A joint purchasing body for public hospital laboratories and pharmacies needs a table-mounted four-axis SCARA robot arm. It will sort sample racks and medicine boxes that staff now move by hand. The body buys 800 a year by open tender, and judges bids on price and on how well a hospital's own technician can keep the arm running. Motors should be changed without parting the arm at its joints. Routine upkeep must not lose any axis position. A power cut must not let the load sink, and a technician must then be able to free the tool by hand.

The arm works indoors, dry, at 5 to 40 °C, two shifts a day, to ISO 10218-1. A separate control cabinet gives motor power from 200 to 230 V AC, 24 V at 1 A, 5 V at 1 A, and the emergency stop. The price aim is €9,000 without the cabinet. The maker is a machine builder that mills and turns. It cannot cut gears, and has money for one large production tool.

| Need | Target |
|---|---|
| Reach | 600 mm |
| Payload with gripper | 6 kg |
| Swing to each side | at least 115° |
| Vertical stroke | at least 250 mm |
| Half turn of a tool of 0.1 kg m² | at most 0.5 s |
| 25/300/25 mm and back, 2 kg | at most 0.5 s |
| Repeatability at full reach | ±0.02 mm |
| Mass | at most 25 kg |
| Height above table, tool raised | at most 700 mm |
| Hand loads | 100 N up on the tool shaft, 100 N on the arm's cabling, 150 N sideways on its housing |
| Table | four M8 bolts on a 150 mm square |
| Gripper seat | 20 mm h7 with a flat 1 mm deep |
| Gripper services | two 6 mm and two 4 mm air lines at 0.5 MPa, 12 wires at 24 V |

---

**What the cycle and the reach ask of the joints**

There and back in 0.5 s leaves about 0.2 s for each 300 mm flight. That takes 4 × 0.3 / 0.2² = 30 m/s² and a peak of 3 m/s. At full reach the payload alone has 6 × 0.6² = 2.2 kg m² about the shoulder. With the arm I estimate 4.4 kg m².

Repeatability decides the reducers. A planetary reducer with 3 arcminutes of play moves the tool by 0.00087 × 600 = 0.5 mm, against 0.02 mm allowed. Strain wave reducers have almost no play. The maker can't cut gears, so they are bought.

**Shoulder and elbow**

The links are 325 and 275 mm long. The shoulder has a 400 W servo motor and an 80:1 reducer, rated 63 N m with a 137 N m peak. The peak gives 137 / 4.4 = 31 rad/s², so 375°/s is reached in 0.21 s.

The elbow has a 200 W motor at 50:1, rated 25 N m with a 56 N m peak. With 2 kg in the gripper the inertia there is about 0.4 kg m². The flight's 30 m/s² at 275 mm is 109 rad/s², or about 44 N m. Its peak of 3 m/s would be 625°/s, just over the elbow's 600°/s, so the shoulder must share the flight.

The elbow motor could sit in the base and drive by a belt through the link. It weighs 0.86 kg, so carrying it at 325 mm adds only 0.09 kg m² at the shoulder, about 2%. A long belt would add stretch to the joint that needs stiffness most, so the motor rides on the elbow.

Each reducer has a crossed roller bearing. The worst tilt at the shoulder comes from the lift: 315 N of peak thrust at 0.6 m is 189 N m, and the arm's weight brings it to about 230 N m. The bearing's supplier must confirm that figure.

**Lift and roll on one shaft**

A roll motor riding on top of a lifting shaft is simple. The bare shaft already tops out at 613 mm, though, and a 64 mm motor with some 40 mm of reducer would pass 700 mm. I use a ball screw spline instead: one 20 mm shaft with a screw nut and a spline nut, both driven from fixed motors. To roll without lifting, the controller turns both nuts together.

The nose is low, so the nuts nest: the spline nut's 31 mm neck runs 7 mm into the screw nut. They are made shorter than catalogue nuts. The stops lie 107 mm apart, so the shaft is 289 stroke + 107 + two 12 mm collars + 35 mm of tool end = 455 mm.

- **Lift.** A 100 W motor drives the screw nut at 36:30. With a 20 mm lead and 87% efficiency it gives 0.32 × 1.2 × 0.87 × 2π / 0.02 = 105 N, and 315 N at peak. The moving 7 kg weighs 68 N.
- **Roll.** One belt stage of 44:17 gives about 2.4 N m at peak, and a half turn of 0.1 kg m² takes 2√(π/24) = 0.72 s. That fails. A second stage of 72:18 makes it 10.4:1 and 9 N m, and the half turn takes 0.37 s.

The second roll belt pulls 9 / 0.035 = 257 N. I take 268 N as allowed for a 15 mm HTD 5M belt. That margin is thin, and friction in the nut adds to the pull, so it must be confirmed. A half turn in 0.5 s needs only 0.1 × 4π / 0.5² = 5 N m, so the controller can cap the peak if need be.

**Keeping the load up without power**

The screw is not self-locking. Payload and shaft put 68 × 0.02 / 2π = 0.22 N m on each nut. A brake on the screw nut alone would let the loaded shaft screw itself down through it, so the roll is braked too. The brakes see 0.18 and 0.08 N m and hold 0.5 N m. Together they draw 0.58 A of the 1 A at 24 V. A button on the arm frees both; the technician must hold the load first. On the cabinet's 24 V alone the button would be dead in a power cut, so a bought 24 V battery unit of 1.2 Ah comes with the arm and is wired into the brakes' line at the cabinet. It charges from the 0.42 A that the brakes leave over. The controller's brake relay opens without power, so the brakes still close, and they draw nothing until the button is pressed.

The drives for lift and roll are specified with a dynamic brake, which shorts the motors' windings whenever the drive is off or dead, so that a load that slips sinks slowly; its speed with 6 kg is to be tested.

**Getting hoses and wires past two joints**

The keyed motor shafts fill the middle of both reducers. Hollow reducers would need offset motors and two more belts. An outside conduit from base to outer arm bypasses the link. Its nine lines fill 58% of an 18 mm bore.

In the worst pose I estimate a bend of about R 70. The conduit is therefore smooth polyurethane on a steel helix, rated for repeated bending to R 65 or less. The estimate is close to that limit, so the bend must be measured over the full swing before release. Swivelling glands keep twist out.

The arm's gland stands on a 38 × 3.04 mm bracket of S355. A pull of 100 N at the top of its nut, 96 mm up, gives up to 9,600 / 44.7 = 215 MPa across the foot's two screw holes.

**Castings, sheet and the one tool**

Base, link and frame are A356 sand castings, milled at their seats. Pressure dies for three bodies of this size would break the tooling limit at 800 a year.

The outer arm's cover is the piece that earns the one large tool. It is a curved shell 2.8 mm thick, moulded in ABS, with all its openings along the pull. With the shaft's upper collar off and the conduit's nut unscrewed from the arm's gland, it lifts up along the conduit and leaves the hoses plugged, because the user plate stands on the frame.

Panels and brackets are laser cut and need no tools. Lift and roll share one motor plate. Seats and spindles are turned. Motors, reducers, belts, brakes, ball screw spline and connectors are bought.

**Ends of travel**

Shoulder and elbow stops are 42CrMo4 cores in rubber rings. The shoulder's sits at 85.5 mm and takes 137 / 0.0855 = 1,600 N. The lift stops on two clamp collars. The upper one lands on a steel tube that stands through the cover, so the cover takes nothing.

**Building and servicing it**

The shoulder reducer is built on a support plate in the base, and the link is bolted to it. The motor, on its own flange, then comes up through the foot with its wave generator. The elbow drive is built on the frame and screwed to the link from below, and a plug closes the hole under its generator's screw. Spline nut, belt drives and idler follow. The shaft goes in with its screw nut, then the harness and the cover.

Each encoder has its own backup cell. The cells sit in a drawer under the main connector that pulls out with power on.

**Check against the brief**

- Reach: met, 325 + 275 = 600 mm.
- Payload 6 kg: to be tested. The drive torque suffices, but the spline nut is open. With only the shoulder turning, at full speed and reach, the load pulls 6 × 6.5² × 0.6 = 152 N sideways, 340 mm below the nut when the shaft is down. That is 52 N m before the gripper's length, the shaft's own mass and the elbow's turn add to it, and the short nut's moment rating is unknown; its maker must give it before release. Fast swings belong with the shaft raised until it is proved.
- Swing: met, ±130°, of which the shoulder's new stop may take up to 15° on each side.
- Stroke: met, 289 mm between stops, of which the controller uses slightly less. The lowest 131 mm lie below the foot, so to use them the arm must stand at the table's edge; a block for the full 250 mm, 250 + 131 − 289 = 92 mm high, would put the shaft's top at 705 mm.
- Half turn: met by calculation, 0.37 s.
- Cycle and repeatability: to be tested.
- Mass: met, 20 kg.
- Height: 613 mm at the shaft; the conduit's crown over the full swing is to be tested.
- 100 N up on the shaft: met, 0.27 N m at the lift brake, whose limit is 0.5.
- 100 N on the cabling: to be tested at the plastic gland; the bracket holds, at 215 MPa in S355.
- 150 N on the housing: to be tested on the cover's four screw posts.
- Table and gripper seat: met, four 9 mm holes on a 150 mm square, and a 20 mm h7 shaft end with a flat 1 mm deep.
- Services: met, four air lines at 0.59 MPa and 16 wires.
- Load held without power: met, 0.18 and 0.08 N m on brakes that hold 0.5 each.
- Hand release in a power cut: met by calculation. Half of the battery unit's 1.2 Ah feeds the brakes' 0.58 A for 0.6 / 0.58 = 1 hour with the button pressed.
- Upkeep without losing a position: met for the cells, if they are changed with the power on; missed for the belts, since the encoders sit on the motors and the axis must be zeroed again after a belt change. A gauge that locates the shaft's tip and flat must restore the old zero; where it seats on the outer arm has to be worked out.
- Motor change with the joints closed: met at shoulder, elbow and roll, to be tested at the lift. The elbow's generator screw faces down inside the reducer, and under a closed link the arm would have to come off to reach it. An M25 plug with an O-ring, in the link's underside, opens the way to it. The screw's 6 N m would reach the elbow as 6 × 50 = 300 N m, against a peak of 56, so a spanner with two lugs, supplied with the arm, holds the generator by a slot across its end. The generator stays in the reducer, and the motor lifts out once the cover is off and the conduit's bracket above it is unscrewed. The shoulder's drive comes out below, once the cells' drawer under it is pulled out, and needs some 170 mm under the foot. Two 200 mm lengths of 180 mm steel channel come with the arm for this, drilled to the table's bolt square 20 mm from their flanges' edges. With their open sides facing in they leave 110 mm between them. Two people lift the unbolted 20 kg, with the arm folded and strapped, onto the channels, which are bolted to the table, and bolt the foot down on them, so that it can't tip. The two small motors are reached from above, under the cover, the roll's with the user plate's stand off as well; whether the lift's comes out with the tool shaft in place is to be tested. The lift's brake leaves with its motor, and a slack lift belt or second roll belt cuts its nut off from its brake, and the shaft would drop. The manual therefore starts either job with the upper collar clamped on again right down against its steel tube, and a label inside the cover repeats it.
- ISO 10218-1: missed at the shoulder's stop, the rest to be assessed with the cabinet. The stops take peak torque, not a full-speed runaway of about ½ × 4.4 × 6.5² = 93 J; the controller must prevent that. Rubber for it has no room between box and link, so the shoulder's stop must get a steel piece on each side that crushes once. In the 130 − 115 = 15° of swing to spare, or 22.4 mm, it must take 93 + 137 × 0.26 = 129 J, and its seats 129 / 0.0224 = 5,800 N. The piece's shape and the force at which it crushes have to be worked out and tried.
- Temperature and two-shift duty: to be tested. Flown by the elbow alone and without a pause, the cycle would load it with 44 × √(0.4 / 0.5) = 39 N m rms against its rated 25, so the shoulder's share and the pauses have to be worked out first.
- Supply: the 200 V motors suit the cabinet's AC, and the brakes and the battery's charging share the 1 A at 24 V. The encoders' draw on the 5 V isn't shown; it must be added up from their data sheets against the 1 A.
- Price: not costed; suppliers' prices for 800 a year must be in before the bid. Sand castings, a single large mould, untooled sheet parts, the shared motor plate and bought drives serve it.

The battery unit, the channels, the spanner and the label go with the arm but are not modelled. Two more things are not in the model that follows yet:

1. Release waits for the crushing shoulder stop.
2. The zero gauge can follow, before the first delivery.

design.py (build123d, millimetres) builds the pieces and their assembly, and ends with product, the parts list, where each made piece names the folder of its shop programs. Its other words: bodies: what moves as one, the first standing still; joins: how the copies of a body hold; joints: a tree, each at 0 in the pose drawn; flexible: thin and springy; stops: copies that meet at the end of a range; couples: gears, screws, belts and cables; cables: drawn only; order: each copy with the way it comes from, and how far; show: about six seconds of the product at work; stands: false if it is held, hung or bolted down; mounted: what a wall, door or bench holds; slack: loose by nature, but captive; carries: the load of its use; yearly: how many are made in a year; spec: the ratings, loads, sizes and flows of such a product; drives: what moves each axis; tools: tool points with their payload; unit: two parts of one bought reducer or screw. Part 1 of 4:

FILE: design.py
"""Four-axis SCARA robot, 600 mm reach, 6 kg payload.

Heights (_Z) count from the table. The base, the inner link, the frame and the cover are built about their own upright axis, at those heights.
"""
import functools
import math
from bisect import bisect
from itertools import accumulate

from build123d import *


# ---- Axes and pose
LINK_LENGTH, ARM_LENGTH = 325, 275
SHOULDER_ANGLE, ELBOW_ANGLE, ROLL_ANGLE = -23, 50, 12
SHOULDER_RANGE, ELBOW_RANGE = 130, 145
DRAFT = 1
CAST_R = 3  # inside corners of castings
STOCK = 1.5  # left on castings where they are machined
FIT = 0.02  # play of a pilot in its H7 bore
SLIDE_FIT = 0.05  # play of a turned spigot that is drawn out for service
LEAD_IN = 0.5
PITCH = {3: 0.5, 4: 0.7, 5: 0.8, 6: 1, 8: 1.25, 10: 1.5, 25: 1.5}
CLEAR = {3: 3.4, 4: 4.5, 5: 5.5, 6: 6.6}
SINK = {3: 6.72}  # ISO 10642 heads
HEAD = {3: 5.5, 4: 7, 5: 8.5, 6: 10, 8: 13, 10: 16}  # ISO 4762 heads
KEY_SIZE = {3: 2.5, 4: 3, 5: 4, 6: 5, 8: 6, 10: 8}
WASHER = (4.3, 9, 0.8)  # ISO 7089 M4

# ---- Base
FOOT_FRONT, FOOT_REAR, FOOT_HALF, FOOT_T, FOOT_R = 65, -136, 84, 10, 8
EDGE_R, FOOT_COVE, BOX_BLEND = 1.2, 1.6, 6
FOOT_HOLE, FOOT_SQUARE, FOOT_MIDDLE = 9, 150, -35  # four M8 bolts on a 150 mm square
FOOT_BOLTS = [(FOOT_MIDDLE + i * FOOT_SQUARE / 2, j * FOOT_SQUARE / 2) for i in (-1, 1) for j in (-1, 1)]
FOOT_PIN, FOOT_PINS = 6, [(x, -FOOT_SQUARE / 2) for x in (22, -92)]
COLUMN_R, COLUMN_Z, COLUMN_WALL = 62, 160, 10
BOX_FRONT, BOX_REAR, BOX_Z, BOX_CHIN_Z, BOX_TOE = -15, -147, 152.5, 71, -55
BOX_HALF_FRONT, BOX_HALF_REAR, BOX_WALL, BOX_R = 57.5, 50, 8, 4
PEDESTAL_REAR, PEDESTAL_HALF, PEDESTAL_Z = -125, 42, 70
LEDGE_Z, LEDGE_T, LEDGE_BORE, COLUMN_BORE = 138, 12, 86, 113  # seat of the support plate
HATCH_X, HATCH, HATCH_BORE, HATCH_RECESS, HATCH_DEPTH = -30, (140, 60), 88, (166, 104), 4  # opening in the foot, which passes the shoulder motor
HATCH_SCREWS = [(HATCH_X + i * 76, j * 18) for i in (-1, 1) for j in (-1, 1)]
BOTTOM_PLATE_T, RECESS_R = 1.52, 12
REAR_WINDOW, REAR_Z, REAR_PANEL, REAR_PANEL_T, REAR_THREAD = (66, 54), 111, (88, 72), 3.04, 11
REAR_SCREWS = [(i * 38.5, REAR_Z + j * 29) for i in (-1, 1) for j in (-1, 1)]  # y, z
AIR_WINDOW, AIR_Z, AIR_PANEL, AIR_PANEL_Z, AIR_PANEL_T = (63, 37), 33.5, (78, 21), 44, 1.52
AIR_FACE, WINDOW_R = (12.5, 55.5), 3  # the milled band on the pedestal: from z, to z
WINDOWS = [(BOX_REAR, REAR_Z, REAR_WINDOW), (PEDESTAL_REAR, AIR_Z, AIR_WINDOW)]  # x, z, size
SHELF_Z, SHELF_HALF, SHELF_LENGTH, DRAWER_TOP, DRAWER_SCREW_Z, AIR_ROW_Z = 16, 26, 128, 33.2, 26, 43  # the cells' drawer, under the air panel
AIR_SCREWS = [(i * 35, z) for z in (AIR_PANEL_Z, DRAWER_SCREW_Z) for i in (-1, 1)]
BASE_AIR = {4: (-23.5, -10), 6: (5, 21.5)}  # hose size: y of its two fittings
GLAND_X, BOX_SEAT_Z, GLAND_THREAD, GLAND_SEAT = -105, 151, 25, 40
# The shoulder's stop meets one of two M10 screws on sunk sleeves, 8 degrees past either end of the range.
STOP_R, SLEEVE_ANGLE, SLEEVE, SLEEVE_Z, SLEEVE_THREAD, SLEEVE_BOSS_D, SLEEVE_BOSS_Z = 85.5, 150, (10.2, 16, 10), 145.5, 22.5, 22, 114
SLEEVES = [(STOP_R * math.cos(math.radians(SLEEVE_ANGLE)), j * STOP_R * math.sin(math.radians(SLEEVE_ANGLE))) for j in (-1, 1)]
BASE_EARTH = (-51, 0)  # under the ledge

# ---- Inner link
LINK_Z, LINK_TOP_Z, HUB_Z, HUB_TOP_Z = 167, 200, 161, 209
ELBOW_R, WAIST, SHOULDER_BLEND, ELBOW_BLEND = 49, 35, 130, 200
HUB_FLAT_R, HUB_SLOPE_R, HUB_BLEND = 60.5, 70, 12
CAP_D, CAP_T, CAP_GAP, CAP_SCREWS = 116, 3.04, 0.2, [(-35, 0), (35, 0)]
WEB_Z, WELL_R, WELL_TRACK = 193, 55.8, 9.6  # where the shoulder screws bear
LINK_WALL, LINK_RIB, TRUSS_FROM, TRUSS_BAY, TRUSS_BAYS, POCKET_R = 8, 7, 101, 44, 3, 4  # pockets underneath
ELBOW_POCKET_R, ELBOW_POCKET_Z, CAP_BOSS_D = 41, 176, 13
ACCESS_THREAD, ACCESS_SEAT, ACCESS_PLUG = 25, (31, 1), (29, 3, 7)  # under the elbow motor's generator screw; seat: across, deep; plug: head across, head high, thread long
STOP_D, STOP_SPIGOT, STOP_CORE_D, STOP_BUFFER_H, STOP_BORE, STOP_HEAD = 20, 10, 15, 10, 11, 6.5  # a steel core in a rubber ring, on a spigot
ELBOW_STOP_R, ELBOW_STOP_SINK, SHOULDER_STOP_SINK = 76, 13, 10.5
STOP_H = STOP_SPIGOT + STOP_BUFFER_H

# ---- Outer arm. Stations run round one side from the tail to the nose: x, y on the seam, and the angle of the outward normal.
STATIONS = [(-62, 0, 180), (-53.7, 31, 150), (-31, 53.7, 120), (0, 62, 95), (50, 64, 91), (110, 64, 89), (170, 61.5, 86), (220, 57, 84), (260, 51.5, 80), (295, 43, 70), (322, 26, 42), (333, 0, 0)]
SEAM = [(-62, 273), (135, 265), (333, 239)]  # an arc: x, z
SEAM_GAP, SEAM_SEAL, SEAL_INSET = 2, (4, 3), 0.3  # the frame's rim, left as cast, lies so far under the cover's edge, which presses on a sponge strip: wide, high
# The frame at each station: how far its crease lies inside the seam, the crease's height, how far its lower wall lies inside the seam.
TUB = [(1.2, 236, 10.5), (1.2, 236, 10.5), (1.5, 236, 10.5), (2, 236, 11), (2.5, 234.5, 12), (3, 232, 12), (3, 229, 11), (3, 226.5, 9), (2.5, 224.5, 6.5), (2, 223, 5), (2.5, 223, 9), (3.2, 224, 12.5)]
# The cover at each station: its shoulder (inside the seam, height), the foot of its dome (the same), its ridge (x, y).
DOME = [(4.5, 309, 15, 313.5, -30, 0), (3.5, 307, 13, 313.5, -25, 18), (2, 305, 10.5, 313, -12, 36), (1.3, 304.5, 9.5, 312, 10, 45), (1.3, 303, 10, 311, 52, 46), (1.5, 299, 10.5, 307, 110, 44),
        (2, 292, 10, 299, 168, 40), (2.2, 284, 9, 290, 217, 36), (2.6, 275, 8, 282, 255, 32), (3.5, 264, 8, 273, 286, 26), (3.8, 254, 9, 265, 304, 15), (4.2, 250, 11.5, 261.5, 308, 0)]
CROWN = [(-56, 308.7), (-30, 321), (-9, 332), (11, 341), (38, 348), (66, 350), (101, 347.3), (134, 341.5), (167, 333.3), (201, 323.5), (228, 314.5), (254, 304), (280, 291.5), (308, 274), (333, 252)]  # the top line: x, z
CROWN_R, COVER_WALL = 150, 2.8
NECK_Z, NECK_R, BELLY_Z, FRAME_WALL, SKIN_TOP_Z = 201, 49, 208, 5, 296
LUG_SEAT_D, LUG_SEAT_Z, LUG_BOSS_D, LUG_BOSS_Z, LUG_ANGLE = 14, 209.5, 18, 221, 17  # the heads of two M8 screws meet the elbow's stop
LUGS = [(ELBOW_STOP_R * math.cos(math.radians(LUG_ANGLE)), j * ELBOW_STOP_R * math.sin(math.radians(LUG_ANGLE))) for j in (-1, 1)]
PAD_X, PAD_Z, PAD_TILT, USER_PLATE, PAD_R, USER_PLATE_T, PAD_GAP, PAD_RIM = 132, 341.9, 12, (65, 56), 4, 1.52, 0.8, 2.5
STAND_T, STAND_TOP, STAND_W, STAND_SPACER = 3.04, (60, 26), 34, (4.3, 8, 15)  # its top: long, wide on the free side
BOSS_R, BOSS_Z, BOSS_FLARE, BOSS_TILT, BOSS_TAIL, BOSS_HOLE = 18, 304, 25, 12, 44, 25
# On the user plate: x, y.
ARM_AIR = {6: [(-17.5, -12), (-17.5, 12)], 4: [(3, -16), (19, -16)]}
SOCKET_AT, SOCKET_THREAD, BUTTON_AT, BUTTON_THREAD = (14, 5), 16, (-2, 14), 8
AIR_THREAD, AIR_BARREL, AIR_NUT, AIR_INSIDE = {6: 12, 4: 10}, {6: 12, 4: 7.5}, {6: 16, 4: 13}, {6: 10, 4: 8.5}
ARM_AIR_TURN, AIR_PORT, RING_NUT_T, SOCKET_D, BUTTON_D, PANEL_DEPTH = {6: 180, 4: 225}, 14, 3, 21, 10, 17

# ---- Conduit
CONDUIT_D, CONDUIT_BORE, GLAND_BORE, FERRULE_D = 22, 18, 20, 27  # smooth polyurethane on a spring steel helix, rated for repeated bending to R 65 or less
LEAN, LEAN_TOWARD, LEAN_Z, GLAND_RISE = 28, 140, 305, 16  # the upper gland's axis leaves the elbow axis at LEAN_Z
GLAND_NECK, GLAND_NUT_D, GLAND_NUT_H, RELIEF_D, RELIEF_PITCH, RELIEF_RIB = 11, 43, 24, 34, 10.4, 6.4
GLAND_HOLE_R, GLAND_HOLE_AT, GLAND_CAP_THREAD, GLAND_STUB, BASE_RELIEF, ARM_RELIEF = 23.4, 13, 32, 8, 65.5, 81

# ---- Strain wave reducers (silk hat component sets) and their crossed roller bearings; z = 0 is the circular spline's seat
SHOULDER_GEAR = dict(ratio=80, spline_d=85, spline_w=11, pitch_d=63.5, pcd=77, m=4, race_r=45, outer_d=110, outer_pcd=102, length=37, flange=5, seals=((67, 1.5), (90, 1.5)), seat=147, heads=27, tip=9, mouth=-10)
ELBOW_GEAR = dict(ratio=50, spline_d=70, spline_w=9, pitch_d=50.8, pcd=62, m=3, race_r=37, outer_d=90, outer_pcd=84, length=33, flange=4.5, seals=((54, 1), (76, 1.5)), seat=188, heads=-10, tip=12, mouth=29)
SPLINE_SCREWS, FLANGE_SCREWS, RING_STEP = 16, 12, 4
WASHER_D, WASHER_T, GENERATOR_WEB, GENERATOR_HUB = 15, 3, 3, 24
HOLDING_SLOT = (23, 5, 4)  # across the end of the elbow's wave generator: a spanner holds it there while its screw is turned
GROOVE_WIDTH, GROOVE_DEPTH = 1.35, 0.77  # of an O-ring's cord

# ---- AC servo motors; z = 0 is the flange face, the shaft points up
FLANGE_60 = dict(side=60, flange=8, pilot=50, pcd=70, m=5, shaft=14, key=5, key_length=16, out=30, tap=(5, 12))  # tap: thread and depth in the shaft's end
FLANGE_40 = dict(side=40, flange=5, pilot=30, pcd=46, m=4, shaft=8, key=3)
SHOULDER_MOTOR, ELBOW_MOTOR = dict(FLANGE_60, length=92), dict(FLANGE_60, length=67)
LIFT_MOTOR, ROLL_MOTOR = dict(FLANGE_40, length=64, out=30, key_length=25, tap=(3, 6)), dict(FLANGE_40, length=64, out=25, key_length=16)
ENCODER_H, MOTOR_PILOT_H = 16, 2.5
MOTOR_SEAL = (54, 1.5)  # O-ring under a 60 mm flange
PLUG_W, POWER_NOSE, ENCODER_NOSE, SOCKET_H, PLUG_H = 12, (8, 8), (9.5, 5.5), 3, 7
SHOULDER_MOTOR_Z, DECK_Z, ELBOW_MOTOR_TURN = 126, 230, 45
SUPPORT_D, SUPPORT_PCD, SUPPORT_SCREWS, COLLAR_D, COLLAR_Z = 112, 100, 6, 90, 160
MOTOR_FLANGE_D, MOTOR_FLANGE_T, MOTOR_FLANGE_PCD, MOTOR_SPIGOT, SPIGOT_SEAL = 84, 9, 74, (64, 7), (60, 2)  # the spigot's bore passes the shoulder's wave generator

# ---- Ball screw spline and belts
SHAFT_D, SHAFT_BORE, SHAFT_LENGTH, SHAFT_Z, SHAFT_LEAD = 20, 11, 455, 71, 20  # tool end 20 h7
TOOL_END, TOOL_FLAT = 35, (10, 10, 1)  # the flat: above the tip, long, deep
STOP_COLLAR_D, STOP_COLLAR_H, SLIT, CLAMP_AT, CLAMP_SEAT, CLAMP_BORE, SLIT_ANGLE = 40, 12, 1.5, 14.5, 4, 7.5, 140
NUT_RING_D, NUT_RING_H, NUT_FLANGE_D, NUT_FLANGE_T, NUT_PCD, NUT_SCREWS = 56, 17, 72, 6, 64, 6
NUT_SHOULDER_D, NUT_NECK_D, PULLEY_PCD, PULLEY_SCREWS = 48, 31, 41, 6
SPLINE_SEAT_Z, NUT_BOSS_Z = 217, 223.5  # the spline nut's flange is screwed up against its seat
NOSE_COVER_D, NOSE_COVER_T, NOSE_COVER_BORE, NOSE_BUFFER = 76, 3.04, 33, (23, 44, 3)
# The lift's lower stop: a cap on the screw nut's ring, a rubber ring, and a steel tube that meets the nut when the rubber has given BUFFER_GIVE.
BUFFER_SEAT, BUFFER_LIP, LIFT_BUFFER, BUFFER_GIVE, STOP_TUBE, STOP_TUBE_Z = (36, 56, 3.5), 2, (37, 46, 8), 3, (20.6, 23.5), 312
HTD5 = dict(series="HTD", tooth="round-tooth", pitch=5, under=0.57, back=1.2, groove_r=1.6, depth=2.2, tip_r=0.48, flank=6)
GT3 = dict(series="GT3", tooth="GT3 high-torque", pitch=3, under=0.38, back=0.9, groove_r=0.9, depth=1.2, tip_r=0.25, flank=8)
BELT_W, WIDE_BELT_W, PULLEY_W, PULLEY_RECESS, PULLEY_BORE, PULLEY_CHEEK = 9, 15, 11, 1.5, 32, 0.7
ROLL_PULLEY_W, ROLL_SKIRT, SKIRT_BORE = 16, 3, 58  # the roll nut's pulley reaches down over the nut's ring
NUT_TEETH, LIFT_TEETH, ROLL_NUT_TEETH, PINION_TEETH, WHEEL_TEETH, ROLL_TEETH = 36, 30, 44, 17, 72, 18
LIFT_BELT_TEETH, ROLL_BELT_TEETH, FIRST_BELT_TEETH = 110, 66, 88
LIFT_BELT_Z, ROLL_BELT_Z, FIRST_BELT_Z, FLOOR_CUT_Z = 247.5, 233.5, 219.5, 212
UPPER_Z, LOWER_Z, RIB_W, RIB_Y, RIB_TRACK = 254, 236.5, 10, 43, 12.7  # machined tops of the frame's ribs
MOTOR_PLATE, MOTOR_PLATE_T, PLATE_SPAN, SLOT_TRAVEL = (42, 97), 4.76, 22, 5
LIFT_RIBS_X, ROLL_RIBS_X, IDLER_RIBS_X = 83, 131, 178  # each pair's middle
BRAKE_D, BRAKE_H, BRAKE_PCD, BRAKE_SEAT, BRAKE_PILOT = 46, 14, 40, 11.5, 1.5
BRAKE_PLATE, BRAKE_PLATE_T, BRAKE_PLATE_BORE, BRAKE_LEG, BRAKE_CHANNEL, PILOT_GAP = (42, 70), 4.5, 16, 13, 54, 28
BRAKE_POSTS, BRAKE_PINS = [(i * 10, j * 31) for i in (-1, 1) for j in (-1, 1)], [(0, j * 31) for j in (-1, 1)]
SPINDLE_D, SPINDLE_HEAD, SPINDLE_KEY, SPINDLE_FLAT = 10, (15, 1.5), (3, 20, 1.8), 1  # head: across, high; DIN 6885 key: wide, long, deep
BEARING_D, BEARING_W, BEARING_Z, IDLER_BOSS_D, IDLER_LIP, IDLER_TOP_Z, BRIDGE_T = 26, 8, 245, 35, (22, 1.5), 264, 6  # 6000-2RS
BRAKE_BOSS_D, BRIDGE_PAD, STANDOFF_H = 50, (52, 62), 25
CIRCLIP_GROOVE, CIRCLIP_T = (27.2, 1.3), 1.2  # DIN 472, 26 x 1.2
HOUSING_T, HOUSING_R, HOUSING_CORNER = 6, 38.5, 5
HOUSING_SCREWS = [(x, j * 39) for x in (229, 254) for j in (-1, 1)]
HOUSING_PINS, PIN_D, PIN_SLOT = [(229, j * 45.5) for j in (-1, 1)], 3, 3.8  # the second dowel's hole in the nut housing and in the motor plate is a slot of this length
COVER_POSTS = [(46, j * 38, 288, 250) for j in (-1, 1)] + [(209, j * 39, UPPER_Z, 217) for j in (-1, 1)]  # x, y, top of the pillar, seat of the screw
PILLAR_D, POST_D, POST_HOLE, POST_COUNTERBORE, POST_RIB = 13, 8.6, 5, 8, (1.2, 9)  # its rib: thick, above the post's end
BRACKET_T, BRACKET_W, BRACKET_LEG, BRACKET_FOOT, BRACKET_SLOT, BRACKET_SCREWS = 3.04, 38, 33, 52, 16, [(47, -10.5), (47, 10.5)]
FRAME_EARTH = (0, 48)

# ---- Main connector, boards and cells
PLUG_Y, PLUG_Z, HOOD, HOOD_FROM, HOOD_STEP, HOOD_TO, CONNECTOR_GLAND = 4, 104.5, (43, 67), 23, 55.5, 65.5, (32, 43)  # lengths count from the rear panel
CONNECTOR_CUTOUT, CONNECTOR_SCREWS, CONTACTS_IN = (24, 38), [(i * 17.5, j * 16) for i in (-1, 1) for j in (-1, 1)], 14
LATCH_PIN, LATCH_AT, LEVER_T, LEVER_TAB, LEVER_REACH = 5.5, (13.5, 29), 2, 31, 57
BOARD, BOARD_T, BOARD_HOLES = (60, 42), 1.6, [(i * 26, j * 17) for i in (-1, 1) for j in (-1, 1)]
CLINCH_D, CLINCH_H, DRAWER_BOARD_AT = 4.2, 4, 94
HOLDER, CELL_D, CELL_L, CELL_PITCH, HOLDER_AT = (55, 61, 11), 14.3, 50.3, 14.8, 31  # AA cells

UP = (Align.CENTER, Align.CENTER, Align.MIN)
DOWN = (Align.CENTER, Align.CENTER, Align.MAX)
SLOPE = math.tan(math.radians(DRAFT))


def circle(pcd, count, start=0):
    """Places on a bolt circle."""
    return [(pcd / 2 * math.cos(math.radians(start + 360 * k / count)), pcd / 2 * math.sin(math.radians(start + 360 * k / count))) for k in range(count)]


def at(places, z):
    return [(x, y, z) for x, y in places]


def below(places, z):
    """Places on a face that looks down."""
    return [Location((x, y, z), (180, 0, 0)) for x, y in places]


def behind(places, x):
    """Places (y, z) on a face that looks to the rear."""
    return [Location((x, y, z), (0, -90, 0)) for y, z in places]


def turned(points):
    """A body of revolution about Z from its half section (radius, z)."""
    with BuildPart() as part:
        with BuildSketch(Plane.XZ):
            Polygon(*points, align=None)
        revolve(axis=Axis.Z)
    return part.part


def bore(d, depth, above=STOCK + 1):
    """A bore with its lead-in, sunk from z = 0."""
    r = d / 2
    return turned([(0, -depth), (r, -depth), (r, -LEAD_IN), (r + LEAD_IN, 0), (r + LEAD_IN, above), (0, above)])


def tapped(m, depth):
    """A blind thread sunk from z = 0, drilled three pitches deeper."""
    core, end = (m - PITCH[m]) / 2, -depth - 3 * PITCH[m]
    return turned([(0, end), (core, end), (core, -depth), (m / 2, -depth), (m / 2, 0), (0, 0)])


def countersunk(m, depth):
    return turned([(0, -depth), (CLEAR[m] / 2, -depth), (CLEAR[m] / 2, (CLEAR[m] - SINK[m]) / 2), (SINK[m] / 2, 0), (0, 0)])


def seal_groove(seal, z):
    """A face groove for an O-ring, half sunk on either side of z."""
    with BuildPart() as groove:
        with Locations((0, 0, z)):
            Cylinder((sum(seal) + GROOVE_WIDTH * seal[1]) / 2, 2 * GROOVE_DEPTH * seal[1])
            Cylinder((sum(seal) - GROOVE_WIDTH * seal[1]) / 2, 2 * GROOVE_DEPTH * seal[1], mode=Mode.SUBTRACT)
    return groove.part


# ---- The outer arm's skin

def seam_z(x):
    return sum(z * math.prod((x - v) / (u - v) for v, _ in SEAM if v != u) for u, z in SEAM)


def crown(x, y):
    """The point of the cover's top over x, y."""
    (x0, z0), (x1, z1) = next((a, b) for a, b in zip(CROWN, CROWN[1:]) if x <= b[0])
    return Vector(x, y, z0 + (z1 - z0) * (x - x0) / (x1 - x0) - y * y / (2 * CROWN_R))


def inside(station, by, z):
    x, y, angle = station
    return Vector(x - by * math.cos(math.radians(angle)), y - by * math.sin(math.radians(angle)), z)


def eased(points, t):
    """The point at t (0 to 1) of the smooth curve that a polygon leads."""
    p = [points[0] * 2 - points[1], *points, points[-1] * 2 - points[-2]]
    k = min(int(t * (len(points) - 1)), len(points) - 2)
    u = t * (len(points) - 1) - k
    return (p[k] * (1 - u) ** 3 + p[k + 1] * (3 * u ** 3 - 6 * u * u + 4) + p[k + 2] * (-3 * u ** 3 + 3 * u * u + 3 * u + 1) + p[k + 3] * u ** 3) / 6


def mirrored(half):
    return half + [Vector(p.X, -p.Y, p.Z) for p in half[-2:0:-1]]


def closed(ring):
    """The smooth wire through a point at each station of both sides."""
    steps = [math.dist(a[:2], b[:2]) for a, b in zip(STATIONS, STATIONS[1:])]
    return Wire([Edge.make_spline(ring, periodic=True, parameters=[0, *accumulate(steps + steps[::-1])])])


def skin(lines, count, wall=0, lid=Vector(0, 0, 1)):
    """A loft of evenly spaced rings through one line at each station and its mirror image; with wall, the room inside it."""
    fine = [[eased(line, k / 100) for line in lines] for k in range(101)]
    run = [0, *accumulate(sum((q - p).length for p, q in zip(a, b)) for a, b in zip(fine, fine[1:]))]
    spots = [(min(bisect(run, s := run[-1] * k / count), 100) - 1, s) for k in range(count + 1)]
    halves = [[eased(line, (i + (s - run[i]) / (run[i + 1] - run[i])) / 100) for line in lines] for i, s in spots]
    rings = [mirrored(half) for half in halves]
    if wall:
        along = lambda ring, i: (ring[(i + 1) % len(ring)] - ring[i]).normalized() + (ring[i] - ring[i - 1]).normalized()
        rings = [[p + along(ring, i).cross(rings[min(k + 1, len(rings) - 1)][i] - rings[max(k - 1, 0)][i]).normalized() * wall for i, p in enumerate(ring)] for k, ring in enumerate(rings)]
    for k, normal in ((0, Vector(0, 0, 1)), (-1, lid)):
        level = sum(p.dot(normal) for p in rings[k]) / len(rings[k])
        rings[k] = [p - normal * (p.dot(normal) - level) for p in rings[k]]
    return Solid.make_loft([closed(ring) for ring in rings])


@functools.cache
def tub(wall=0):
    """The frame's outer body, or with wall its room; both run on past the belly and the seam."""
    lines = []
    for station, (crease_in, crease_z, low_in) in zip(STATIONS, TUB):
        sweep, top = (crease_z - BELLY_Z) * 0.3, seam_z(station[0])
        lean = crease_in / (top - crease_z)
        shape = [(low_in + 0.9, NECK_Z - 6), (low_in + 0.4, BELLY_Z - 2), (low_in, crease_z - 2 * sweep), (low_in - 0.5, crease_z - sweep), (crease_in + (low_in - crease_in) * 0.3, crease_z - sweep * 0.3),
                 *((lean * (top - z), z) for z in (crease_z, crease_z + 3, crease_z + 9, crease_z + 22, crease_z + 40, SKIN_TOP_Z))]
        lines.append([inside(station, by + wall, z + wall / 2) for by, z in shape])
    return skin(lines, 30)


PAD_PLANE = Plane((PAD_X, 0, PAD_Z)).rotated((0, PAD_TILT, 0))


@functools.cache
def dome(wall=0):
    """The cover's outer body, or with wall its room; both run on below the seam."""
    lines = []
    for k, (station, (shoulder_in, shoulder_z, foot_in, foot_z, x, y)) in enumerate(zip(STATIONS, DOME)):
        rim, shoulder, foot, ridge = inside(station, 0, seam_z(station[0])), inside(station, shoulder_in, shoulder_z), inside(station, foot_in, foot_z), crown(x, y)
        band = lambda z: rim + (shoulder - rim) * ((z - rim.Z) / (shoulder.Z - rim.Z))
        low, turn = SEAM[-1][1] - 10, math.pi * (1 - k / (len(STATIONS) - 1))
        middle = (PAD_X + 20 * math.cos(turn), 12 * math.sin(turn))
        lines.append([*(band(low + (shoulder_z - 4 - low) * t) for t in (0, 0.4, 0.8, 1)), shoulder, (shoulder + foot) / 2, foot, (foot + ridge) / 2, ridge,
                      *(crown(x + (middle[0] - x) * t, y + (middle[1] - y) * t) for t in (0.16, 0.36, 0.57, 0.78, 1))])
    return skin(lines, 40, wall, PAD_PLANE.z_dir)


def under_seam(lift=0):
    """All that lies below the seam."""
    ends = [(x, seam_z(x) + lift) for x in (SEAM[0][0] - 40, SEAM[1][0], SEAM[2][0] + 40)]
    with BuildPart() as part:
        with BuildSketch(Plane.XZ):
            with BuildLine():
                ThreePointArc(*ends)
                Polyline(ends[2], (ends[2][0], LINK_Z), (ends[0][0], LINK_Z), ends[0])
            make_face()
        extrude(amount=2 * COLUMN_R, both=True)
    return part.part


def shaft_boss(wall=0):
    """The cone round the shaft with the ridge that runs back from it."""
    top = Plane((ARM_LENGTH, 0, BOSS_Z - wall)).rotated((0, BOSS_TILT, 0))
    flare, thinner = math.tan(math.radians(BOSS_FLARE)), wall / math.cos(math.radians(BOSS_FLARE))
    with BuildPart() as boss:
        with Locations((ARM_LENGTH, 0, BOSS_Z - 36)):
            Cone(BOSS_R + 36 * flare - thinner, BOSS_R - 14 * flare - thinner, 50, align=UP)
        with BuildSketch(Plane.XY.offset(BOSS_Z - 20)):
            SlotCenterPoint((ARM_LENGTH - BOSS_TAIL / 2 - 2, 0), (ARM_LENGTH - 4, 0), 2 * (BOSS_R - 3 + 20 * flare - thinner))
        extrude(amount=22, taper=BOSS_FLARE)
        with BuildSketch(Plane.XY.offset(BOSS_Z + 2)):
            SlotCenterPoint((ARM_LENGTH - BOSS_TAIL / 2 - 2, 0), (ARM_LENGTH - 4, 0), 2 * (BOSS_R - 3 - 2 * flare - thinner))
        extrude(amount=14, taper=BOSS_FLARE)
        split(bisect_by=top, keep=Keep.BOTTOM)
    return boss.part


WINDOW = [side + 2 * PAD_GAP for side in (USER_PLATE[0] * math.cos(math.radians(PAD_TILT)), USER_PLATE[1])]  # in the cover, round the user plate


def plate_pad():
    """The flat rim round the user plate."""
    with BuildPart() as pad:
        for drop, grow in ((14, PAD_GAP + PAD_RIM + 0.8), (0, PAD_GAP + PAD_RIM)):
            with BuildSketch(Plane(PAD_PLANE.origin - Vector(0, 0, drop), PAD_PLANE.x_dir, PAD_PLANE.z_dir)):
                RectangleRounded(USER_PLATE[0] + 2 * grow, USER_PLATE[1] + 2 * grow, PAD_R + grow)
        loft(ruled=True)
    return pad.part


@functools.cache
def cover_body(wall=0):
    with BuildPart() as body:
        add(dome(wall))
        add(shaft_boss(wall))
        if not wall:
            add(plate_pad())
    return body.part


def post(x, y, z):
    """One of the cover's screw posts with its rib to the wall, up to the middle of the roof."""
    roof = min(dome(COVER_WALL).find_intersection_points(Axis((x, y, z), (0, 0, 1)))[-1][0].Z, SKIN_TOP_Z + 60)
    with BuildPart() as tube:
        with Locations((x, y, z)):
            Cone(POST_D / 2, POST_D / 2 + (roof + 8 - z) * SLOPE / 2, roof + 8 - z, align=UP)
        with BuildSketch(Plane.XY.offset(z + POST_RIB[1])):
            with Locations((x, 1.5 * y)):
                Rectangle(POST_RIB[0], abs(y))
        extrude(amount=roof - z, taper=-DRAFT / 2)
        add(dome(COVER_WALL / 2), mode=Mode.INTERSECT)
        with Locations((x, y, z)):
            Cylinder(POST_HOLE / 2, 9, align=UP, mode=Mode.SUBTRACT)  # takes an M4 heat-set insert
        with Locations((x, y, z + 9)):
            Cone(POST_HOLE / 2, POST_HOLE / 2 - (roof - 11 - z) * SLOPE / 2, roof - 11 - z, align=UP, mode=Mode.SUBTRACT)
    return tube.part


USER_HOLES = [(p, AIR_THREAD[size]) for size in ARM_AIR for p in ARM_AIR[size]] + [(SOCKET_AT, SOCKET_THREAD), (BUTTON_AT, BUTTON_THREAD)]


def cover_openings():
    """Holes for the shaft, the conduit and the user plate, all along the pull: the cover lifts off and leaves every line in its place."""
    with BuildPart() as holes:
        with Locations((ARM_LENGTH, 0, BOSS_Z - 12)):
            Cone(BOSS_HOLE / 2 - 0.3, BOSS_HOLE / 2 + 0.3, 24, align=UP)
        with Locations((*circle(2 * GLAND_HOLE_AT, 1, LEAN_TOWARD)[0], LEAN_Z + 3)):
            Cone(GLAND_HOLE_R - 0.3, GLAND_HOLE_R + 0.6, 40, align=UP)
        with BuildSketch(Plane.XY.offset(PAD_Z - 18)):
            with Locations((PAD_X, 0)):
                RectangleRounded(*WINDOW, PAD_R + PAD_GAP)
        extrude(amount=28, taper=-DRAFT / 2)
    return holes.part


def make_cover():
    with BuildPart() as cover:
        add(cover_body())
        add(under_seam(), mode=Mode.SUBTRACT)
        add(cover_body(COVER_WALL), mode=Mode.SUBTRACT)
        add([post(x, y, z) for x, y, z, _ in COVER_POSTS])
        add(cover_openings(), mode=Mode.SUBTRACT)
    return cover.part


def make_seam_seal():
    """A sponge strip, stuck along the frame's rim"""
    outer, inner = (closed(mirrored([inside(station, by, NECK_Z) for station in STATIONS])) for by in (SEAL_INSET, SEAL_INSET + SEAM_SEAL[0]))
    with BuildPart() as seal:
        extrude(Face(outer, [inner]), amount=SKIN_TOP_Z - NECK_Z, dir=(0, 0, 1))
        add(under_seam(SEAM_SEAL[1] - SEAM_GAP), mode=Mode.INTERSECT)
        add(under_seam(-SEAM_GAP), mode=Mode.SUBTRACT)
    return seal.part


# ---- Frame of the outer arm

def pair(middle):
    return [(middle + i * PLATE_SPAN / 2, j * RIB_Y) for i in (-1, 1) for j in (-1, 1)]


BRACKET_PLACE = Rot(0, 0, LEAN_TOWARD)
BRACKET_BOLTS = [tuple((BRACKET_PLACE * Pos(p)).position)[:2] for p in BRACKET_SCREWS]
ELBOW_FLANGE_Z = ELBOW_GEAR["seat"] + ELBOW_GEAR["length"]
ELBOW_FLANGE_BOLTS = circle(ELBOW_GEAR["outer_pcd"], FLANGE_SCREWS, 15)
ELBOW_MOTOR_BOLTS = circle(ELBOW_MOTOR["pcd"], 4, ELBOW_MOTOR_TURN + 45)
NUT_BOLTS = circle(NUT_PCD, NUT_SCREWS, 30)
UPPER_BOLTS = pair(LIFT_RIBS_X) + pair(IDLER_RIBS_X) + HOUSING_SCREWS + BRACKET_BOLTS + [FRAME_EARTH]
RIB_THREAD, PIN_DEPTH = 13.5, 7
DECK_R, DECK_FACE_D, HEAD_SEAT_D, NUT_BOSS_R = 55, 81, 6.35, 46
# Ribs from the wall inward: x, y of the tip, direction to the wall, width, top.
RIBS = ([(x, y, math.copysign(90, y), RIB_W, UPPER_Z) for x, y in pair(LIFT_RIBS_X) + pair(IDLER_RIBS_X) + HOUSING_SCREWS] + [(x, y, math.copysign(90, y), RIB_W, LOWER_Z) for x, y in pair(ROLL_RIBS_X)]
        + [(x, y, LEAN_TOWARD, RIB_W - 1, UPPER_Z) for x, y in BRACKET_BOLTS] + [(*FRAME_EARTH, 90, RIB_W - 1, UPPER_Z)] + [(x, y, math.copysign(90, y), PILLAR_D, UPPER_Z) for x, y, _, _ in COVER_POSTS])
# Cuts across the ribs' tops: from, to, height.
RIB_CUTS = ([((x - 17, j * RIB_Y), (x + 17, j * RIB_Y), z) for x, z in ((LIFT_RIBS_X, UPPER_Z), (ROLL_RIBS_X, LOWER_Z)) for j in (-1, 1)]
            + [((IDLER_RIBS_X - 17, j * y), (HOUSING_SCREWS[-1][0] + 6, j * y), UPPER_Z) for y in (RIB_Y - 5, RIB_Y + 2) for j in (-1, 1)]
            + [(*(tuple((BRACKET_PLACE * Pos(x, j * 13)).position)[:2] for j in (-1, 1)), UPPER_Z) for x in (BRACKET_SCREWS[0][0] - 0.5,)]
            + [(*((FRAME_EARTH[0] + i * 3, FRAME_EARTH[1]) for i in (-1, 1)), UPPER_Z)])


def frame_body():
    """The casting's outside, with stock under the neck; it runs on above the seam."""
    with BuildPart() as body:
        add(tub())
        add(turned([(0, LINK_Z), (0, NECK_Z - STOCK), (NECK_R - STOCK, NECK_Z - STOCK), (NECK_R + BELLY_Z - NECK_Z, BELLY_Z), (400, BELLY_Z), (400, LINK_Z)]), mode=Mode.SUBTRACT)
    return body.part


def frame_room():
    with BuildPart() as room:
        add(tub(FRAME_WALL))
        split(bisect_by=Plane.XY.offset(BELLY_Z + FRAME_WALL))
        fillet(room.edges().group_by(Axis.Z)[0], CAST_R)
    return room.part


@functools.cache
def frame_bosses():
    """Deck, bosses, ribs and pillars as cast, ending inside the wall"""
    floor = BELLY_Z + FRAME_WALL - 1
    with BuildPart() as bosses:
        for x, y, toward, width, top in RIBS:
            with BuildSketch(Plane.XY.offset(top + STOCK)):
                with Locations(Location((x, y), toward)):
                    SlotCenterPoint((15, 0), (30, 0), width)
            extrude(amount=floor - top - STOCK, taper=-DRAFT / 2)
        with Locations((0, 0, floor)):
            Cone(DECK_R, DECK_R - 0.6, DECK_Z + STOCK - floor, align=UP)
        with Locations((ARM_LENGTH + 6, 0, floor)):
            Cone(NUT_BOSS_R + 3, NUT_BOSS_R + 2.5, NUT_BOSS_Z - floor, align=UP)
        with Locations(at(LUGS, floor)):
            Cone(LUG_BOSS_D / 2 + 0.3, LUG_BOSS_D / 2, LUG_BOSS_Z - floor, align=UP)
        for x, y, top, _ in COVER_POSTS[:2]:
            with Locations((x, y, UPPER_Z)):
                Cone(PILLAR_D / 2 - 1, POST_D / 2 + 0.4, top + STOCK - UPPER_Z, align=UP)
            with BuildSketch(Plane.XY.offset(DECK_Z + STOCK)):  # a web from the pillar to the deck
                with Locations(Location((x, y), math.degrees(math.atan2(y, x)))):
                    Rectangle(PILLAR_D, PILLAR_D - 1, align=(Align.MAX, Align.CENTER))
            extrude(amount=floor - DECK_Z - STOCK, taper=-DRAFT / 2)
        add(tub(FRAME_WALL - 1), mode=Mode.INTERSECT)
        add(tub() - tub(FRAME_WALL + 0.5) - under_seam(-SEAM_GAP), mode=Mode.SUBTRACT)  # room for the cover's wall
    return bosses.part


def make_frame():
    with BuildPart() as frame:
        add(frame_body())
        add(under_seam(-SEAM_GAP), mode=Mode.INTERSECT)
        add(frame_room(), mode=Mode.SUBTRACT)
        add(frame_bosses())
        split(bisect_by=Plane.XY.offset(NECK_Z))
        # Underside: the reducer's bore, the spline nut's seat, the stop's screws, the cover's screws
        with Locations(below([(0, 0)], NECK_Z)):
            add(bore(ELBOW_GEAR["outer_d"], ELBOW_FLANGE_Z - NECK_Z), mode=Mode.SUBTRACT)
        with Locations((ARM_LENGTH, 0, BELLY_Z)):
            Cylinder(NOSE_COVER_D / 2 + CAP_GAP, SPLINE_SEAT_Z - BELLY_Z, align=UP, mode=Mode.SUBTRACT)
            with Locations(NUT_BOLTS):
                Cylinder(2, NUT_BOSS_Z - BELLY_Z, align=UP, mode=Mode.SUBTRACT)
        with Locations(below([(ARM_LENGTH, 0)], SPLINE_SEAT_Z)):
            add(bore(NUT_RING_D, NUT_BOSS_Z - SPLINE_SEAT_Z), mode=Mode.SUBTRACT)
        with Locations(at(LUGS, BELLY_Z)):
            Cylinder(LUG_SEAT_D / 2, LUG_SEAT_Z - BELLY_Z, align=UP, mode=Mode.SUBTRACT)
            Cylinder(4, LUG_BOSS_Z - BELLY_Z, align=UP, mode=Mode.SUBTRACT)
        for x, y, top, seat in COVER_POSTS:
            with Locations((x, y, BELLY_Z)):
                Cylinder(POST_COUNTERBORE / 2, seat - BELLY_Z, align=UP, mode=Mode.SUBTRACT)
                Cylinder(CLEAR[4] / 2, top + STOCK - BELLY_Z, align=UP, mode=Mode.SUBTRACT)
            with Locations((x, y, top)):
                Cylinder(RIB_TRACK / 2, 2 * STOCK, align=UP, mode=Mode.SUBTRACT)
        # Deck of the elbow motor
        with Locations((0, 0, DECK_Z)):
            Cylinder(DECK_FACE_D / 2, 2 * STOCK, align=UP, mode=Mode.SUBTRACT)
            add(bore(ELBOW_MOTOR["pilot"], DECK_Z - ELBOW_FLANGE_Z), mode=Mode.SUBTRACT)
            with Locations(ELBOW_FLANGE_BOLTS):
                Cylinder(HEAD_SEAT_D / 2, 2 * STOCK, align=UP, mode=Mode.SUBTRACT)
                Cylinder(CLEAR[3] / 2, DECK_Z - ELBOW_FLANGE_Z, align=DOWN, mode=Mode.SUBTRACT)
            with Locations(ELBOW_MOTOR_BOLTS):
                Cylinder(ELBOW_MOTOR["m"] / 2, DECK_Z - ELBOW_FLANGE_Z, align=DOWN, mode=Mode.SUBTRACT)
        add(seal_groove(MOTOR_SEAL, DECK_Z), mode=Mode.SUBTRACT)
        # The floor under the first roll belt's pulleys
        for x, d in FLOOR_CUTS:
            with Locations((x, 0, FLOOR_CUT_Z)):
                Cylinder(d / 2, 2 * STOCK, align=UP, mode=Mode.SUBTRACT)
        # Tops of the ribs and their threads
        for start, end, z in RIB_CUTS:
            with BuildSketch(Plane.XY.offset(z)):
                SlotCenterPoint((Vector(start) + Vector(end)) / 2, end, RIB_TRACK)
            extrude(amount=2 * STOCK, mode=Mode.SUBTRACT)
        with Locations(at(UPPER_BOLTS, UPPER_Z) + at(pair(ROLL_RIBS_X), LOWER_Z)):
            add(tapped(4, RIB_THREAD), mode=Mode.SUBTRACT)
        with Locations(at(HOUSING_PINS, UPPER_Z)):
            Cylinder((PIN_D - FIT) / 2, PIN_DEPTH, align=DOWN, mode=Mode.SUBTRACT)
    return frame.part


# ---- Base

def base_body(stock=0):
    """Foot, column, box and pedestal as cast, parted on the middle plane; with stock on the column's top and under the foot."""
    toe = (BOX_TOE + 6 * (BOX_TOE - BOX_REAR) / (BOX_CHIN_Z - FOOT_T), FOOT_T - 6)
    rear = BOX_REAR - STOCK - BOX_HALF_REAR * SLOPE
    with BuildPart() as box:
        with BuildSketch(Plane.XZ):
            Polygon((BOX_FRONT, toe[1]), (BOX_FRONT, BOX_Z), (rear, BOX_Z), (rear, BOX_CHIN_Z), toe, align=None)
        extrude(amount=COLUMN_R, both=True, taper=DRAFT)
        with BuildSketch():
            Polygon((BOX_FRONT + 1, BOX_HALF_FRONT), (rear - 1, BOX_HALF_REAR), (rear - 1, -BOX_HALF_REAR), (BOX_FRONT + 1, -BOX_HALF_FRONT), align=None)
        extrude(amount=COLUMN_Z, mode=Mode.INTERSECT)
        fillet([e for e in box.edges() if abs(e.center().Y) > 1 and e.center().X < BOX_FRONT - 2 and e.center().Z > FOOT_T], BOX_R)
        with Locations((0, 0, toe[1] - 1)):
            Cylinder(COLUMN_R, COLUMN_Z + stock - toe[1] + 1, align=UP)
        fillet([e for e in box.edges(Select.NEW) if e.center().Z > PEDESTAL_Z], BOX_BLEND)
    with BuildPart() as pedestal:
        with BuildSketch(Plane.XY.offset(toe[1])) as plan:
            end = PEDESTAL_REAR - STOCK
            Polygon((BOX_FRONT, PEDESTAL_HALF), (end, PEDESTAL_HALF), (end - PEDESTAL_HALF * SLOPE, 0), (end, -PEDESTAL_HALF), (BOX_FRONT, -PEDESTAL_HALF), align=None)
            fillet(plan.vertices().sort_by(Axis.X)[1:3], BOX_R)
        extrude(amount=PEDESTAL_Z - toe[1])
    with BuildPart() as body:
        lean = FOOT_HALF * SLOPE
        with BuildSketch(Plane.XY.offset(-2 * stock)) as plan:
            Polygon((FOOT_FRONT, 0), (FOOT_FRONT - lean, FOOT_HALF), (FOOT_REAR + lean, FOOT_HALF), (FOOT_REAR, 0), align=None)
            fillet(plan.vertices().group_by(Axis.Y)[-1], FOOT_R)
        extrude(amount=2 * FOOT_T)
        with BuildSketch(Plane.YZ):  # the foot's faces fall away from the parting
            Polygon((0, FOOT_T + lean), (0, -2 * stock), (2 * FOOT_HALF, 0), (2 * FOOT_HALF, FOOT_T - lean), align=None)
        extrude(amount=FOOT_SQUARE, both=True, mode=Mode.INTERSECT)
        fillet([e for e in body.edges() if min((e @ t).Z for t in (0, 1)) > FOOT_T / 2 and e.center().Y > 1], EDGE_R)
        mirror(about=Plane.XZ)
        with Locations((0, 0, FOOT_T - 1)):
            Cylinder(COLUMN_R, FOOT_T, align=UP)
        add(pedestal.part)
        fillet([e for e in body.edges() if abs(e.center().Z - FOOT_T - 1) < 0.7 and 1 < abs(e.center().Y) < COLUMN_R and FOOT_REAR + 4 < e.center().X < COLUMN_R], FOOT_COVE)
        add(box.part)
    return body.part


def hatch_plan():
    with BuildSketch() as plan:
        with Locations((HATCH_X, 0)):
            RectangleRounded(*HATCH, RECESS_R)
        Circle(HATCH_BORE / 2)
    return plan.sketch


def base_room():
    """What the core leaves free"""
    wall, rise = BOX_WALL, (BOX_CHIN_Z - FOOT_T) / (BOX_TOE - BOX_REAR)
    chin = BOX_CHIN_Z + wall * (math.hypot(1, rise) - rise)
    with BuildPart() as box:
        with BuildSketch(Plane.XZ):
            Polygon((BOX_FRONT, 2 * FOOT_T), (BOX_FRONT, BOX_Z - wall - 0.5), (BOX_REAR + wall, BOX_Z - wall - 0.5), (BOX_REAR + wall, chin), (BOX_REAR + wall + (chin - 2 * FOOT_T) / rise, 2 * FOOT_T), align=None)
        extrude(amount=COLUMN_R, both=True)
        with BuildSketch():
            Polygon((BOX_FRONT + 1, BOX_HALF_FRONT - wall), (BOX_REAR, BOX_HALF_REAR - wall), (BOX_REAR, wall - BOX_HALF_REAR), (BOX_FRONT + 1, wall - BOX_HALF_FRONT), align=None)
        extrude(amount=COLUMN_Z, mode=Mode.INTERSECT)
        fillet([e for e in box.edges() if e.center().X < BOX_FRONT - 2], BOX_R)
    with BuildPart() as room:
        with BuildSketch(Plane.XY.offset(FOOT_T)) as plan:
            Circle(COLUMN_R - COLUMN_WALL)
            with Locations(((PEDESTAL_REAR + wall) / 2, 0)):
                RectangleRounded(-PEDESTAL_REAR - wall, 2 * (PEDESTAL_HALF - wall), BOX_R)
        extrude(amount=PEDESTAL_Z - FOOT_T)
        with Locations((0, 0, PEDESTAL_Z)):
            Cylinder(COLUMN_R - COLUMN_WALL, LEDGE_Z - PEDESTAL_Z, align=UP)
        add(box.part)
        with Locations((0, 0, LEDGE_Z - LEDGE_T)):
            Cylinder(COLUMN_R, COLUMN_Z, align=UP, mode=Mode.SUBTRACT)
        with Locations(at(SLEEVES, SLEEVE_BOSS_Z)):
            Cylinder(SLEEVE_BOSS_D / 2, BOX_Z - SLEEVE_BOSS_Z, align=UP, mode=Mode.SUBTRACT)
        add(turned([(0, LEDGE_Z - LEDGE_T - 1), (LEDGE_BORE / 2 - STOCK, LEDGE_Z - LEDGE_T - 1), (LEDGE_BORE / 2 - STOCK, LEDGE_Z + STOCK), (COLUMN_BORE / 2 - STOCK, LEDGE_Z + STOCK), (COLUMN_BORE / 2 - STOCK, COLUMN_Z + 4 * STOCK), (0, COLUMN_Z + 4 * STOCK)]))
        with BuildSketch(Plane.XY.offset(-4 * STOCK)):
            add(hatch_plan())
        extrude(amount=FOOT_T + 4 * STOCK + 1)
        for x, z, window in WINDOWS:
            with BuildSketch(Plane.YZ.offset(x)):
                with Locations((0, z)):
                    RectangleRounded(*window, WINDOW_R)
            extrude(amount=wall + 1, both=True)
    return room.part

def make_base():
    with BuildPart() as base:
        add(base_body())
        add(base_room(), mode=Mode.SUBTRACT)
        # Foot
        with Locations(FOOT_BOLTS):
            Cylinder(FOOT_HOLE / 2, 2 * FOOT_T, align=UP, mode=Mode.SUBTRACT)
        with Locations(FOOT_PINS):
            Cylinder(FOOT_PIN / 2, 2 * FOOT_T, align=UP, mode=Mode.SUBTRACT)
        with BuildSketch():
            with Locations((HATCH_X, 0)):
                RectangleRounded(*HATCH_RECESS, RECESS_R)
        extrude(amount=HATCH_DEPTH, mode=Mode.SUBTRACT)
        with Locations(HATCH_SCREWS):
            Cylinder(2, FOOT_T, align=UP, mode=Mode.SUBTRACT)
        # Top of the column
        with Locations((0, 0, COLUMN_Z)):
            add(bore(COLUMN_BORE, COLUMN_Z - LEDGE_Z), mode=Mode.SUBTRACT)
        with Locations((0, 0, LEDGE_Z)):
            add(bore(LEDGE_BORE, LEDGE_T), mode=Mode.SUBTRACT)
            with Locations(SUPPORT_BOLTS):
                Cylinder(2.5, LEDGE_T, align=DOWN, mode=Mode.SUBTRACT)
            with Locations(BASE_EARTH):
                Cylinder(2, LEDGE_T, align=DOWN, mode=Mode.SUBTRACT)
        # Top of the box
        with Locations((GLAND_X, 0, BOX_SEAT_Z)):
            Cylinder(GLAND_SEAT / 2, 2 * STOCK, align=UP, mode=Mode.SUBTRACT)
            Cylinder(GLAND_THREAD / 2, 2 * BOX_WALL, align=DOWN, mode=Mode.SUBTRACT)  # M25 x 1.5
        with Locations(at(SLEEVES, SLEEVE_Z)):
            Cylinder(SLEEVE[1] / 2, SLEEVE[2], align=UP, mode=Mode.SUBTRACT)
            add(tapped(10, SLEEVE_THREAD), mode=Mode.SUBTRACT)
        # Rear faces
        split(bisect_by=Plane.YZ.offset(BOX_REAR))
        with Locations((PEDESTAL_REAR, 0, AIR_FACE[0])):
            Box(4 * STOCK, 2 * FOOT_HALF, AIR_FACE[1] - AIR_FACE[0], align=(Align.MAX, Align.CENTER, Align.MIN), mode=Mode.SUBTRACT)
        with Locations(behind(REAR_SCREWS, BOX_REAR)):
            add(tapped(4, REAR_THREAD), mode=Mode.SUBTRACT)
        with Locations(behind(AIR_SCREWS, PEDESTAL_REAR)):
            add(tapped(3, 8), mode=Mode.SUBTRACT)
    return base.part


def make_bottom_plate():
    """Closes the foot"""
    with BuildPart() as plate:
        with BuildSketch():
            RectangleRounded(HATCH_RECESS[0] - 1, HATCH_RECESS[1] - 1, RECESS_R)
            with Locations([(x - HATCH_X, y) for x, y in HATCH_SCREWS]):
                Circle(CLEAR[4] / 2, mode=Mode.SUBTRACT)
        extrude(amount=BOTTOM_PLATE_T)
    return plate.part


# The panel lies flat, its outer face up: x runs up the robot, y is the robot's.
CONNECTOR_BOLTS = [(PLUG_Y + y, PLUG_Z + z) for y, z in CONNECTOR_SCREWS]
REAR_HOLES = [((z - REAR_Z, y), d) for places, d in ((REAR_SCREWS, CLEAR[4]), (CONNECTOR_BOLTS, CLEAR[3])) for y, z in places]


def make_rear_panel():
    with BuildPart() as panel:
        with BuildSketch():
            RectangleRounded(REAR_PANEL[1], REAR_PANEL[0], BOX_R)
            with Locations((PLUG_Z - REAR_Z, PLUG_Y)):
                RectangleRounded(CONNECTOR_CUTOUT[1], CONNECTOR_CUTOUT[0], 2, mode=Mode.SUBTRACT)
            for place, d in REAR_HOLES:
                with Locations(place):
                    Circle(d / 2, mode=Mode.SUBTRACT)
        extrude(amount=REAR_PANEL_T)
    return panel.part


def bend(t, width, x, z):
    """A quarter bend of inner radius t about Y, round the point x, z: from its -X side to its -Z side."""
    with BuildPart() as part:
        with BuildSketch(Plane.XZ):
            with Locations((x, z)):
                Circle(2 * t)
                Circle(t, mode=Mode.SUBTRACT)
                Rectangle(2 * t, 2 * t, align=(Align.MAX, Align.MAX), mode=Mode.INTERSECT)
        extrude(amount=width / 2, both=True)
    return part.part


AIR_HOLES = [((0, y), CLEAR[3]) for y, _ in AIR_SCREWS[:2]] + [((AIR_ROW_Z - AIR_PANEL_Z, y), AIR_THREAD[size] + 0.2) for size in BASE_AIR for y in BASE_AIR[size]]


def make_air_panel():
    """Carries the air fittings; it lies flat like the rear panel"""
    with BuildPart() as panel:
        with BuildSketch():
            RectangleRounded(AIR_PANEL[1], AIR_PANEL[0], 2)
            for place, d in AIR_HOLES:
                with Locations(place):
                    Circle(d / 2, mode=Mode.SUBTRACT)
        extrude(amount=AIR_PANEL_T)
    return panel.part


DRAWER_HOLES = [(y, z - SHELF_Z) for y, z in AIR_SCREWS[2:]]
DRAWER_STUDS = [(DRAWER_BOARD_AT + x, y) for x, y in BOARD_HOLES]


def make_battery_drawer():
    """Brings the encoders' cells and their board out under the connector, with the hoses and the power left on"""
    t, high = AIR_PANEL_T, DRAWER_TOP - SHELF_Z
    with BuildPart() as drawer:
        with BuildSketch(Plane.YZ):
            with Locations((0, high / 2 + t)):
                RectangleRounded(AIR_PANEL[0], high - 2 * t, 2)
            with Locations(DRAWER_HOLES):
                Circle(CLEAR[3] / 2, mode=Mode.SUBTRACT)
        extrude(amount=-t)
        add(bend(t, 2 * SHELF_HALF, t, 2 * t))
        with BuildSketch() as shelf:
            with Locations((t, 0)):
                Rectangle(SHELF_LENGTH - t, 2 * SHELF_HALF, align=(Align.MIN, Align.CENTER))
            fillet(shelf.vertices().group_by(Axis.X)[-1], 2)
            with Locations(DRAWER_STUDS):
                Circle(CLINCH_D / 2, mode=Mode.SUBTRACT)
        extrude(amount=t)
    return drawer.part


def bare_board():
    with BuildPart() as board:
        with BuildSketch():
            Rectangle(*BOARD)
            with Locations(BOARD_HOLES):
                Circle(1.6, mode=Mode.SUBTRACT)
        extrude(amount=BOARD_T)
    return board.part


def make_battery_board():
    """Joins each cell to its own encoder"""
    return bare_board()


def make_arm_board():
    """Parts the signal trunk into three encoder leads, and feeds the two brakes"""
    return bare_board()


SUPPORT_BOLTS = circle(SUPPORT_PCD, SUPPORT_SCREWS, 30)
SHOULDER_MOTOR_BOLTS = circle(SHOULDER_MOTOR["pcd"], 4, 45)
MOTOR_FLANGE_BOLTS = circle(MOTOR_FLANGE_PCD, 4, 22.5)
SUPPORT_Z = SHOULDER_MOTOR_Z + MOTOR_FLANGE_T
SUPPORT_SEAT, SUPPORT_FLANGE, SUPPORT_TOP = (z - SUPPORT_Z for z in (SHOULDER_GEAR["seat"], LEDGE_Z, COLLAR_Z))
SUPPORT_THREAD, SPIGOT_GROOVE_AT = 8.2, MOTOR_FLANGE_T + MOTOR_SPIGOT[1] / 2


def spline_bolts(gear):
    return circle(gear["pcd"], SPLINE_SCREWS, 180 / SPLINE_SCREWS)


def flange_bolts(gear):
    return circle(gear["outer_pcd"], FLANGE_SCREWS, 180 / FLANGE_SCREWS)


def make_support_plate():
    """Centres the shoulder's motor and reducer on each other and in the base"""
    c, spigot = LEAD_IN, (LEDGE_BORE - FIT) / 2
    with BuildPart() as plate:
        with BuildSketch(Plane.XZ):
            Polygon((0, 0), (spigot - c, 0), (spigot, c), (spigot, SUPPORT_FLANGE), (SUPPORT_D / 2, SUPPORT_FLANGE), (SUPPORT_D / 2, SUPPORT_SEAT), (COLLAR_D / 2, SUPPORT_SEAT), (COLLAR_D / 2, SUPPORT_TOP), (0, SUPPORT_TOP), align=None)
        revolve(axis=Axis.Z)
        with Locations((0, 0, SUPPORT_TOP)):
            add(bore(SHOULDER_GEAR["spline_d"], SUPPORT_TOP - SUPPORT_SEAT), mode=Mode.SUBTRACT)
        with Locations(below([(0, 0)], 0)):
            add(bore(MOTOR_SPIGOT[0], SUPPORT_TOP), mode=Mode.SUBTRACT)
        with Locations(at(SUPPORT_BOLTS, SUPPORT_FLANGE)):
            Cylinder(CLEAR[5] / 2, SUPPORT_TOP, align=UP, mode=Mode.SUBTRACT)
        with Locations(at(spline_bolts(SHOULDER_GEAR), SUPPORT_SEAT)):
            Cylinder(2, SUPPORT_SEAT, align=DOWN, mode=Mode.SUBTRACT)
        with Locations(below(MOTOR_FLANGE_BOLTS, 0)):
            add(tapped(4, SUPPORT_THREAD), mode=Mode.SUBTRACT)
    return plate.part


def make_motor_flange():
    """Comes out through the foot with the shoulder motor and its wave generator, and leaves the reducer and the arm in place"""
    t, c, spigot, top = MOTOR_FLANGE_T, LEAD_IN, (MOTOR_SPIGOT[0] - SLIDE_FIT) / 2, MOTOR_FLANGE_T + MOTOR_SPIGOT[1]
    with BuildPart() as flange:
        with BuildSketch(Plane.XZ):
            Polygon((0, 0), (MOTOR_FLANGE_D / 2, 0), (MOTOR_FLANGE_D / 2, t), (spigot, t), (spigot, top - c), (spigot - c, top), (0, top), align=None)
            with Locations((MOTOR_SPIGOT[0] / 2, SPIGOT_GROOVE_AT)):
                Rectangle(2 * GROOVE_DEPTH * SPIGOT_SEAL[1], GROOVE_WIDTH * SPIGOT_SEAL[1], mode=Mode.SUBTRACT)
        revolve(axis=Axis.Z)
        with Locations(below([(0, 0)], 0)):
            add(bore(SHOULDER_MOTOR["pilot"], top), mode=Mode.SUBTRACT)
        for places, d in ((SHOULDER_MOTOR_BOLTS, SHOULDER_MOTOR["m"]), (MOTOR_FLANGE_BOLTS, CLEAR[4])):
            with Locations(places):
                Cylinder(d / 2, t, align=UP, mode=Mode.SUBTRACT)
        add(seal_groove(MOTOR_SEAL, 0), mode=Mode.SUBTRACT)
    return flange.part


def make_end_washer():
    """Holds a wave generator, or the idler's bearings, on the shaft's end"""
    with BuildPart() as washer:
        Cylinder(WASHER_D / 2, WASHER_T, align=UP)
        Cylinder(CLEAR[5] / 2, WASHER_T, align=UP, mode=Mode.SUBTRACT)
        chamfer(washer.edges().group_by(Axis.Z)[-1].sort_by(SortBy.RADIUS)[-1], LEAD_IN)
    return washer.part


# ---- Inner link

SHOULDER_FLANGE_Z = SHOULDER_GEAR["seat"] + SHOULDER_GEAR["length"]
CAP_Z = HUB_TOP_Z - CAP_T
ELBOW_STOP_X = LINK_LENGTH - ELBOW_STOP_R
STOP_THREAD, SPLINE_HEAD_Z = 13.5, ELBOW_GEAR["seat"] + ELBOW_GEAR["heads"]
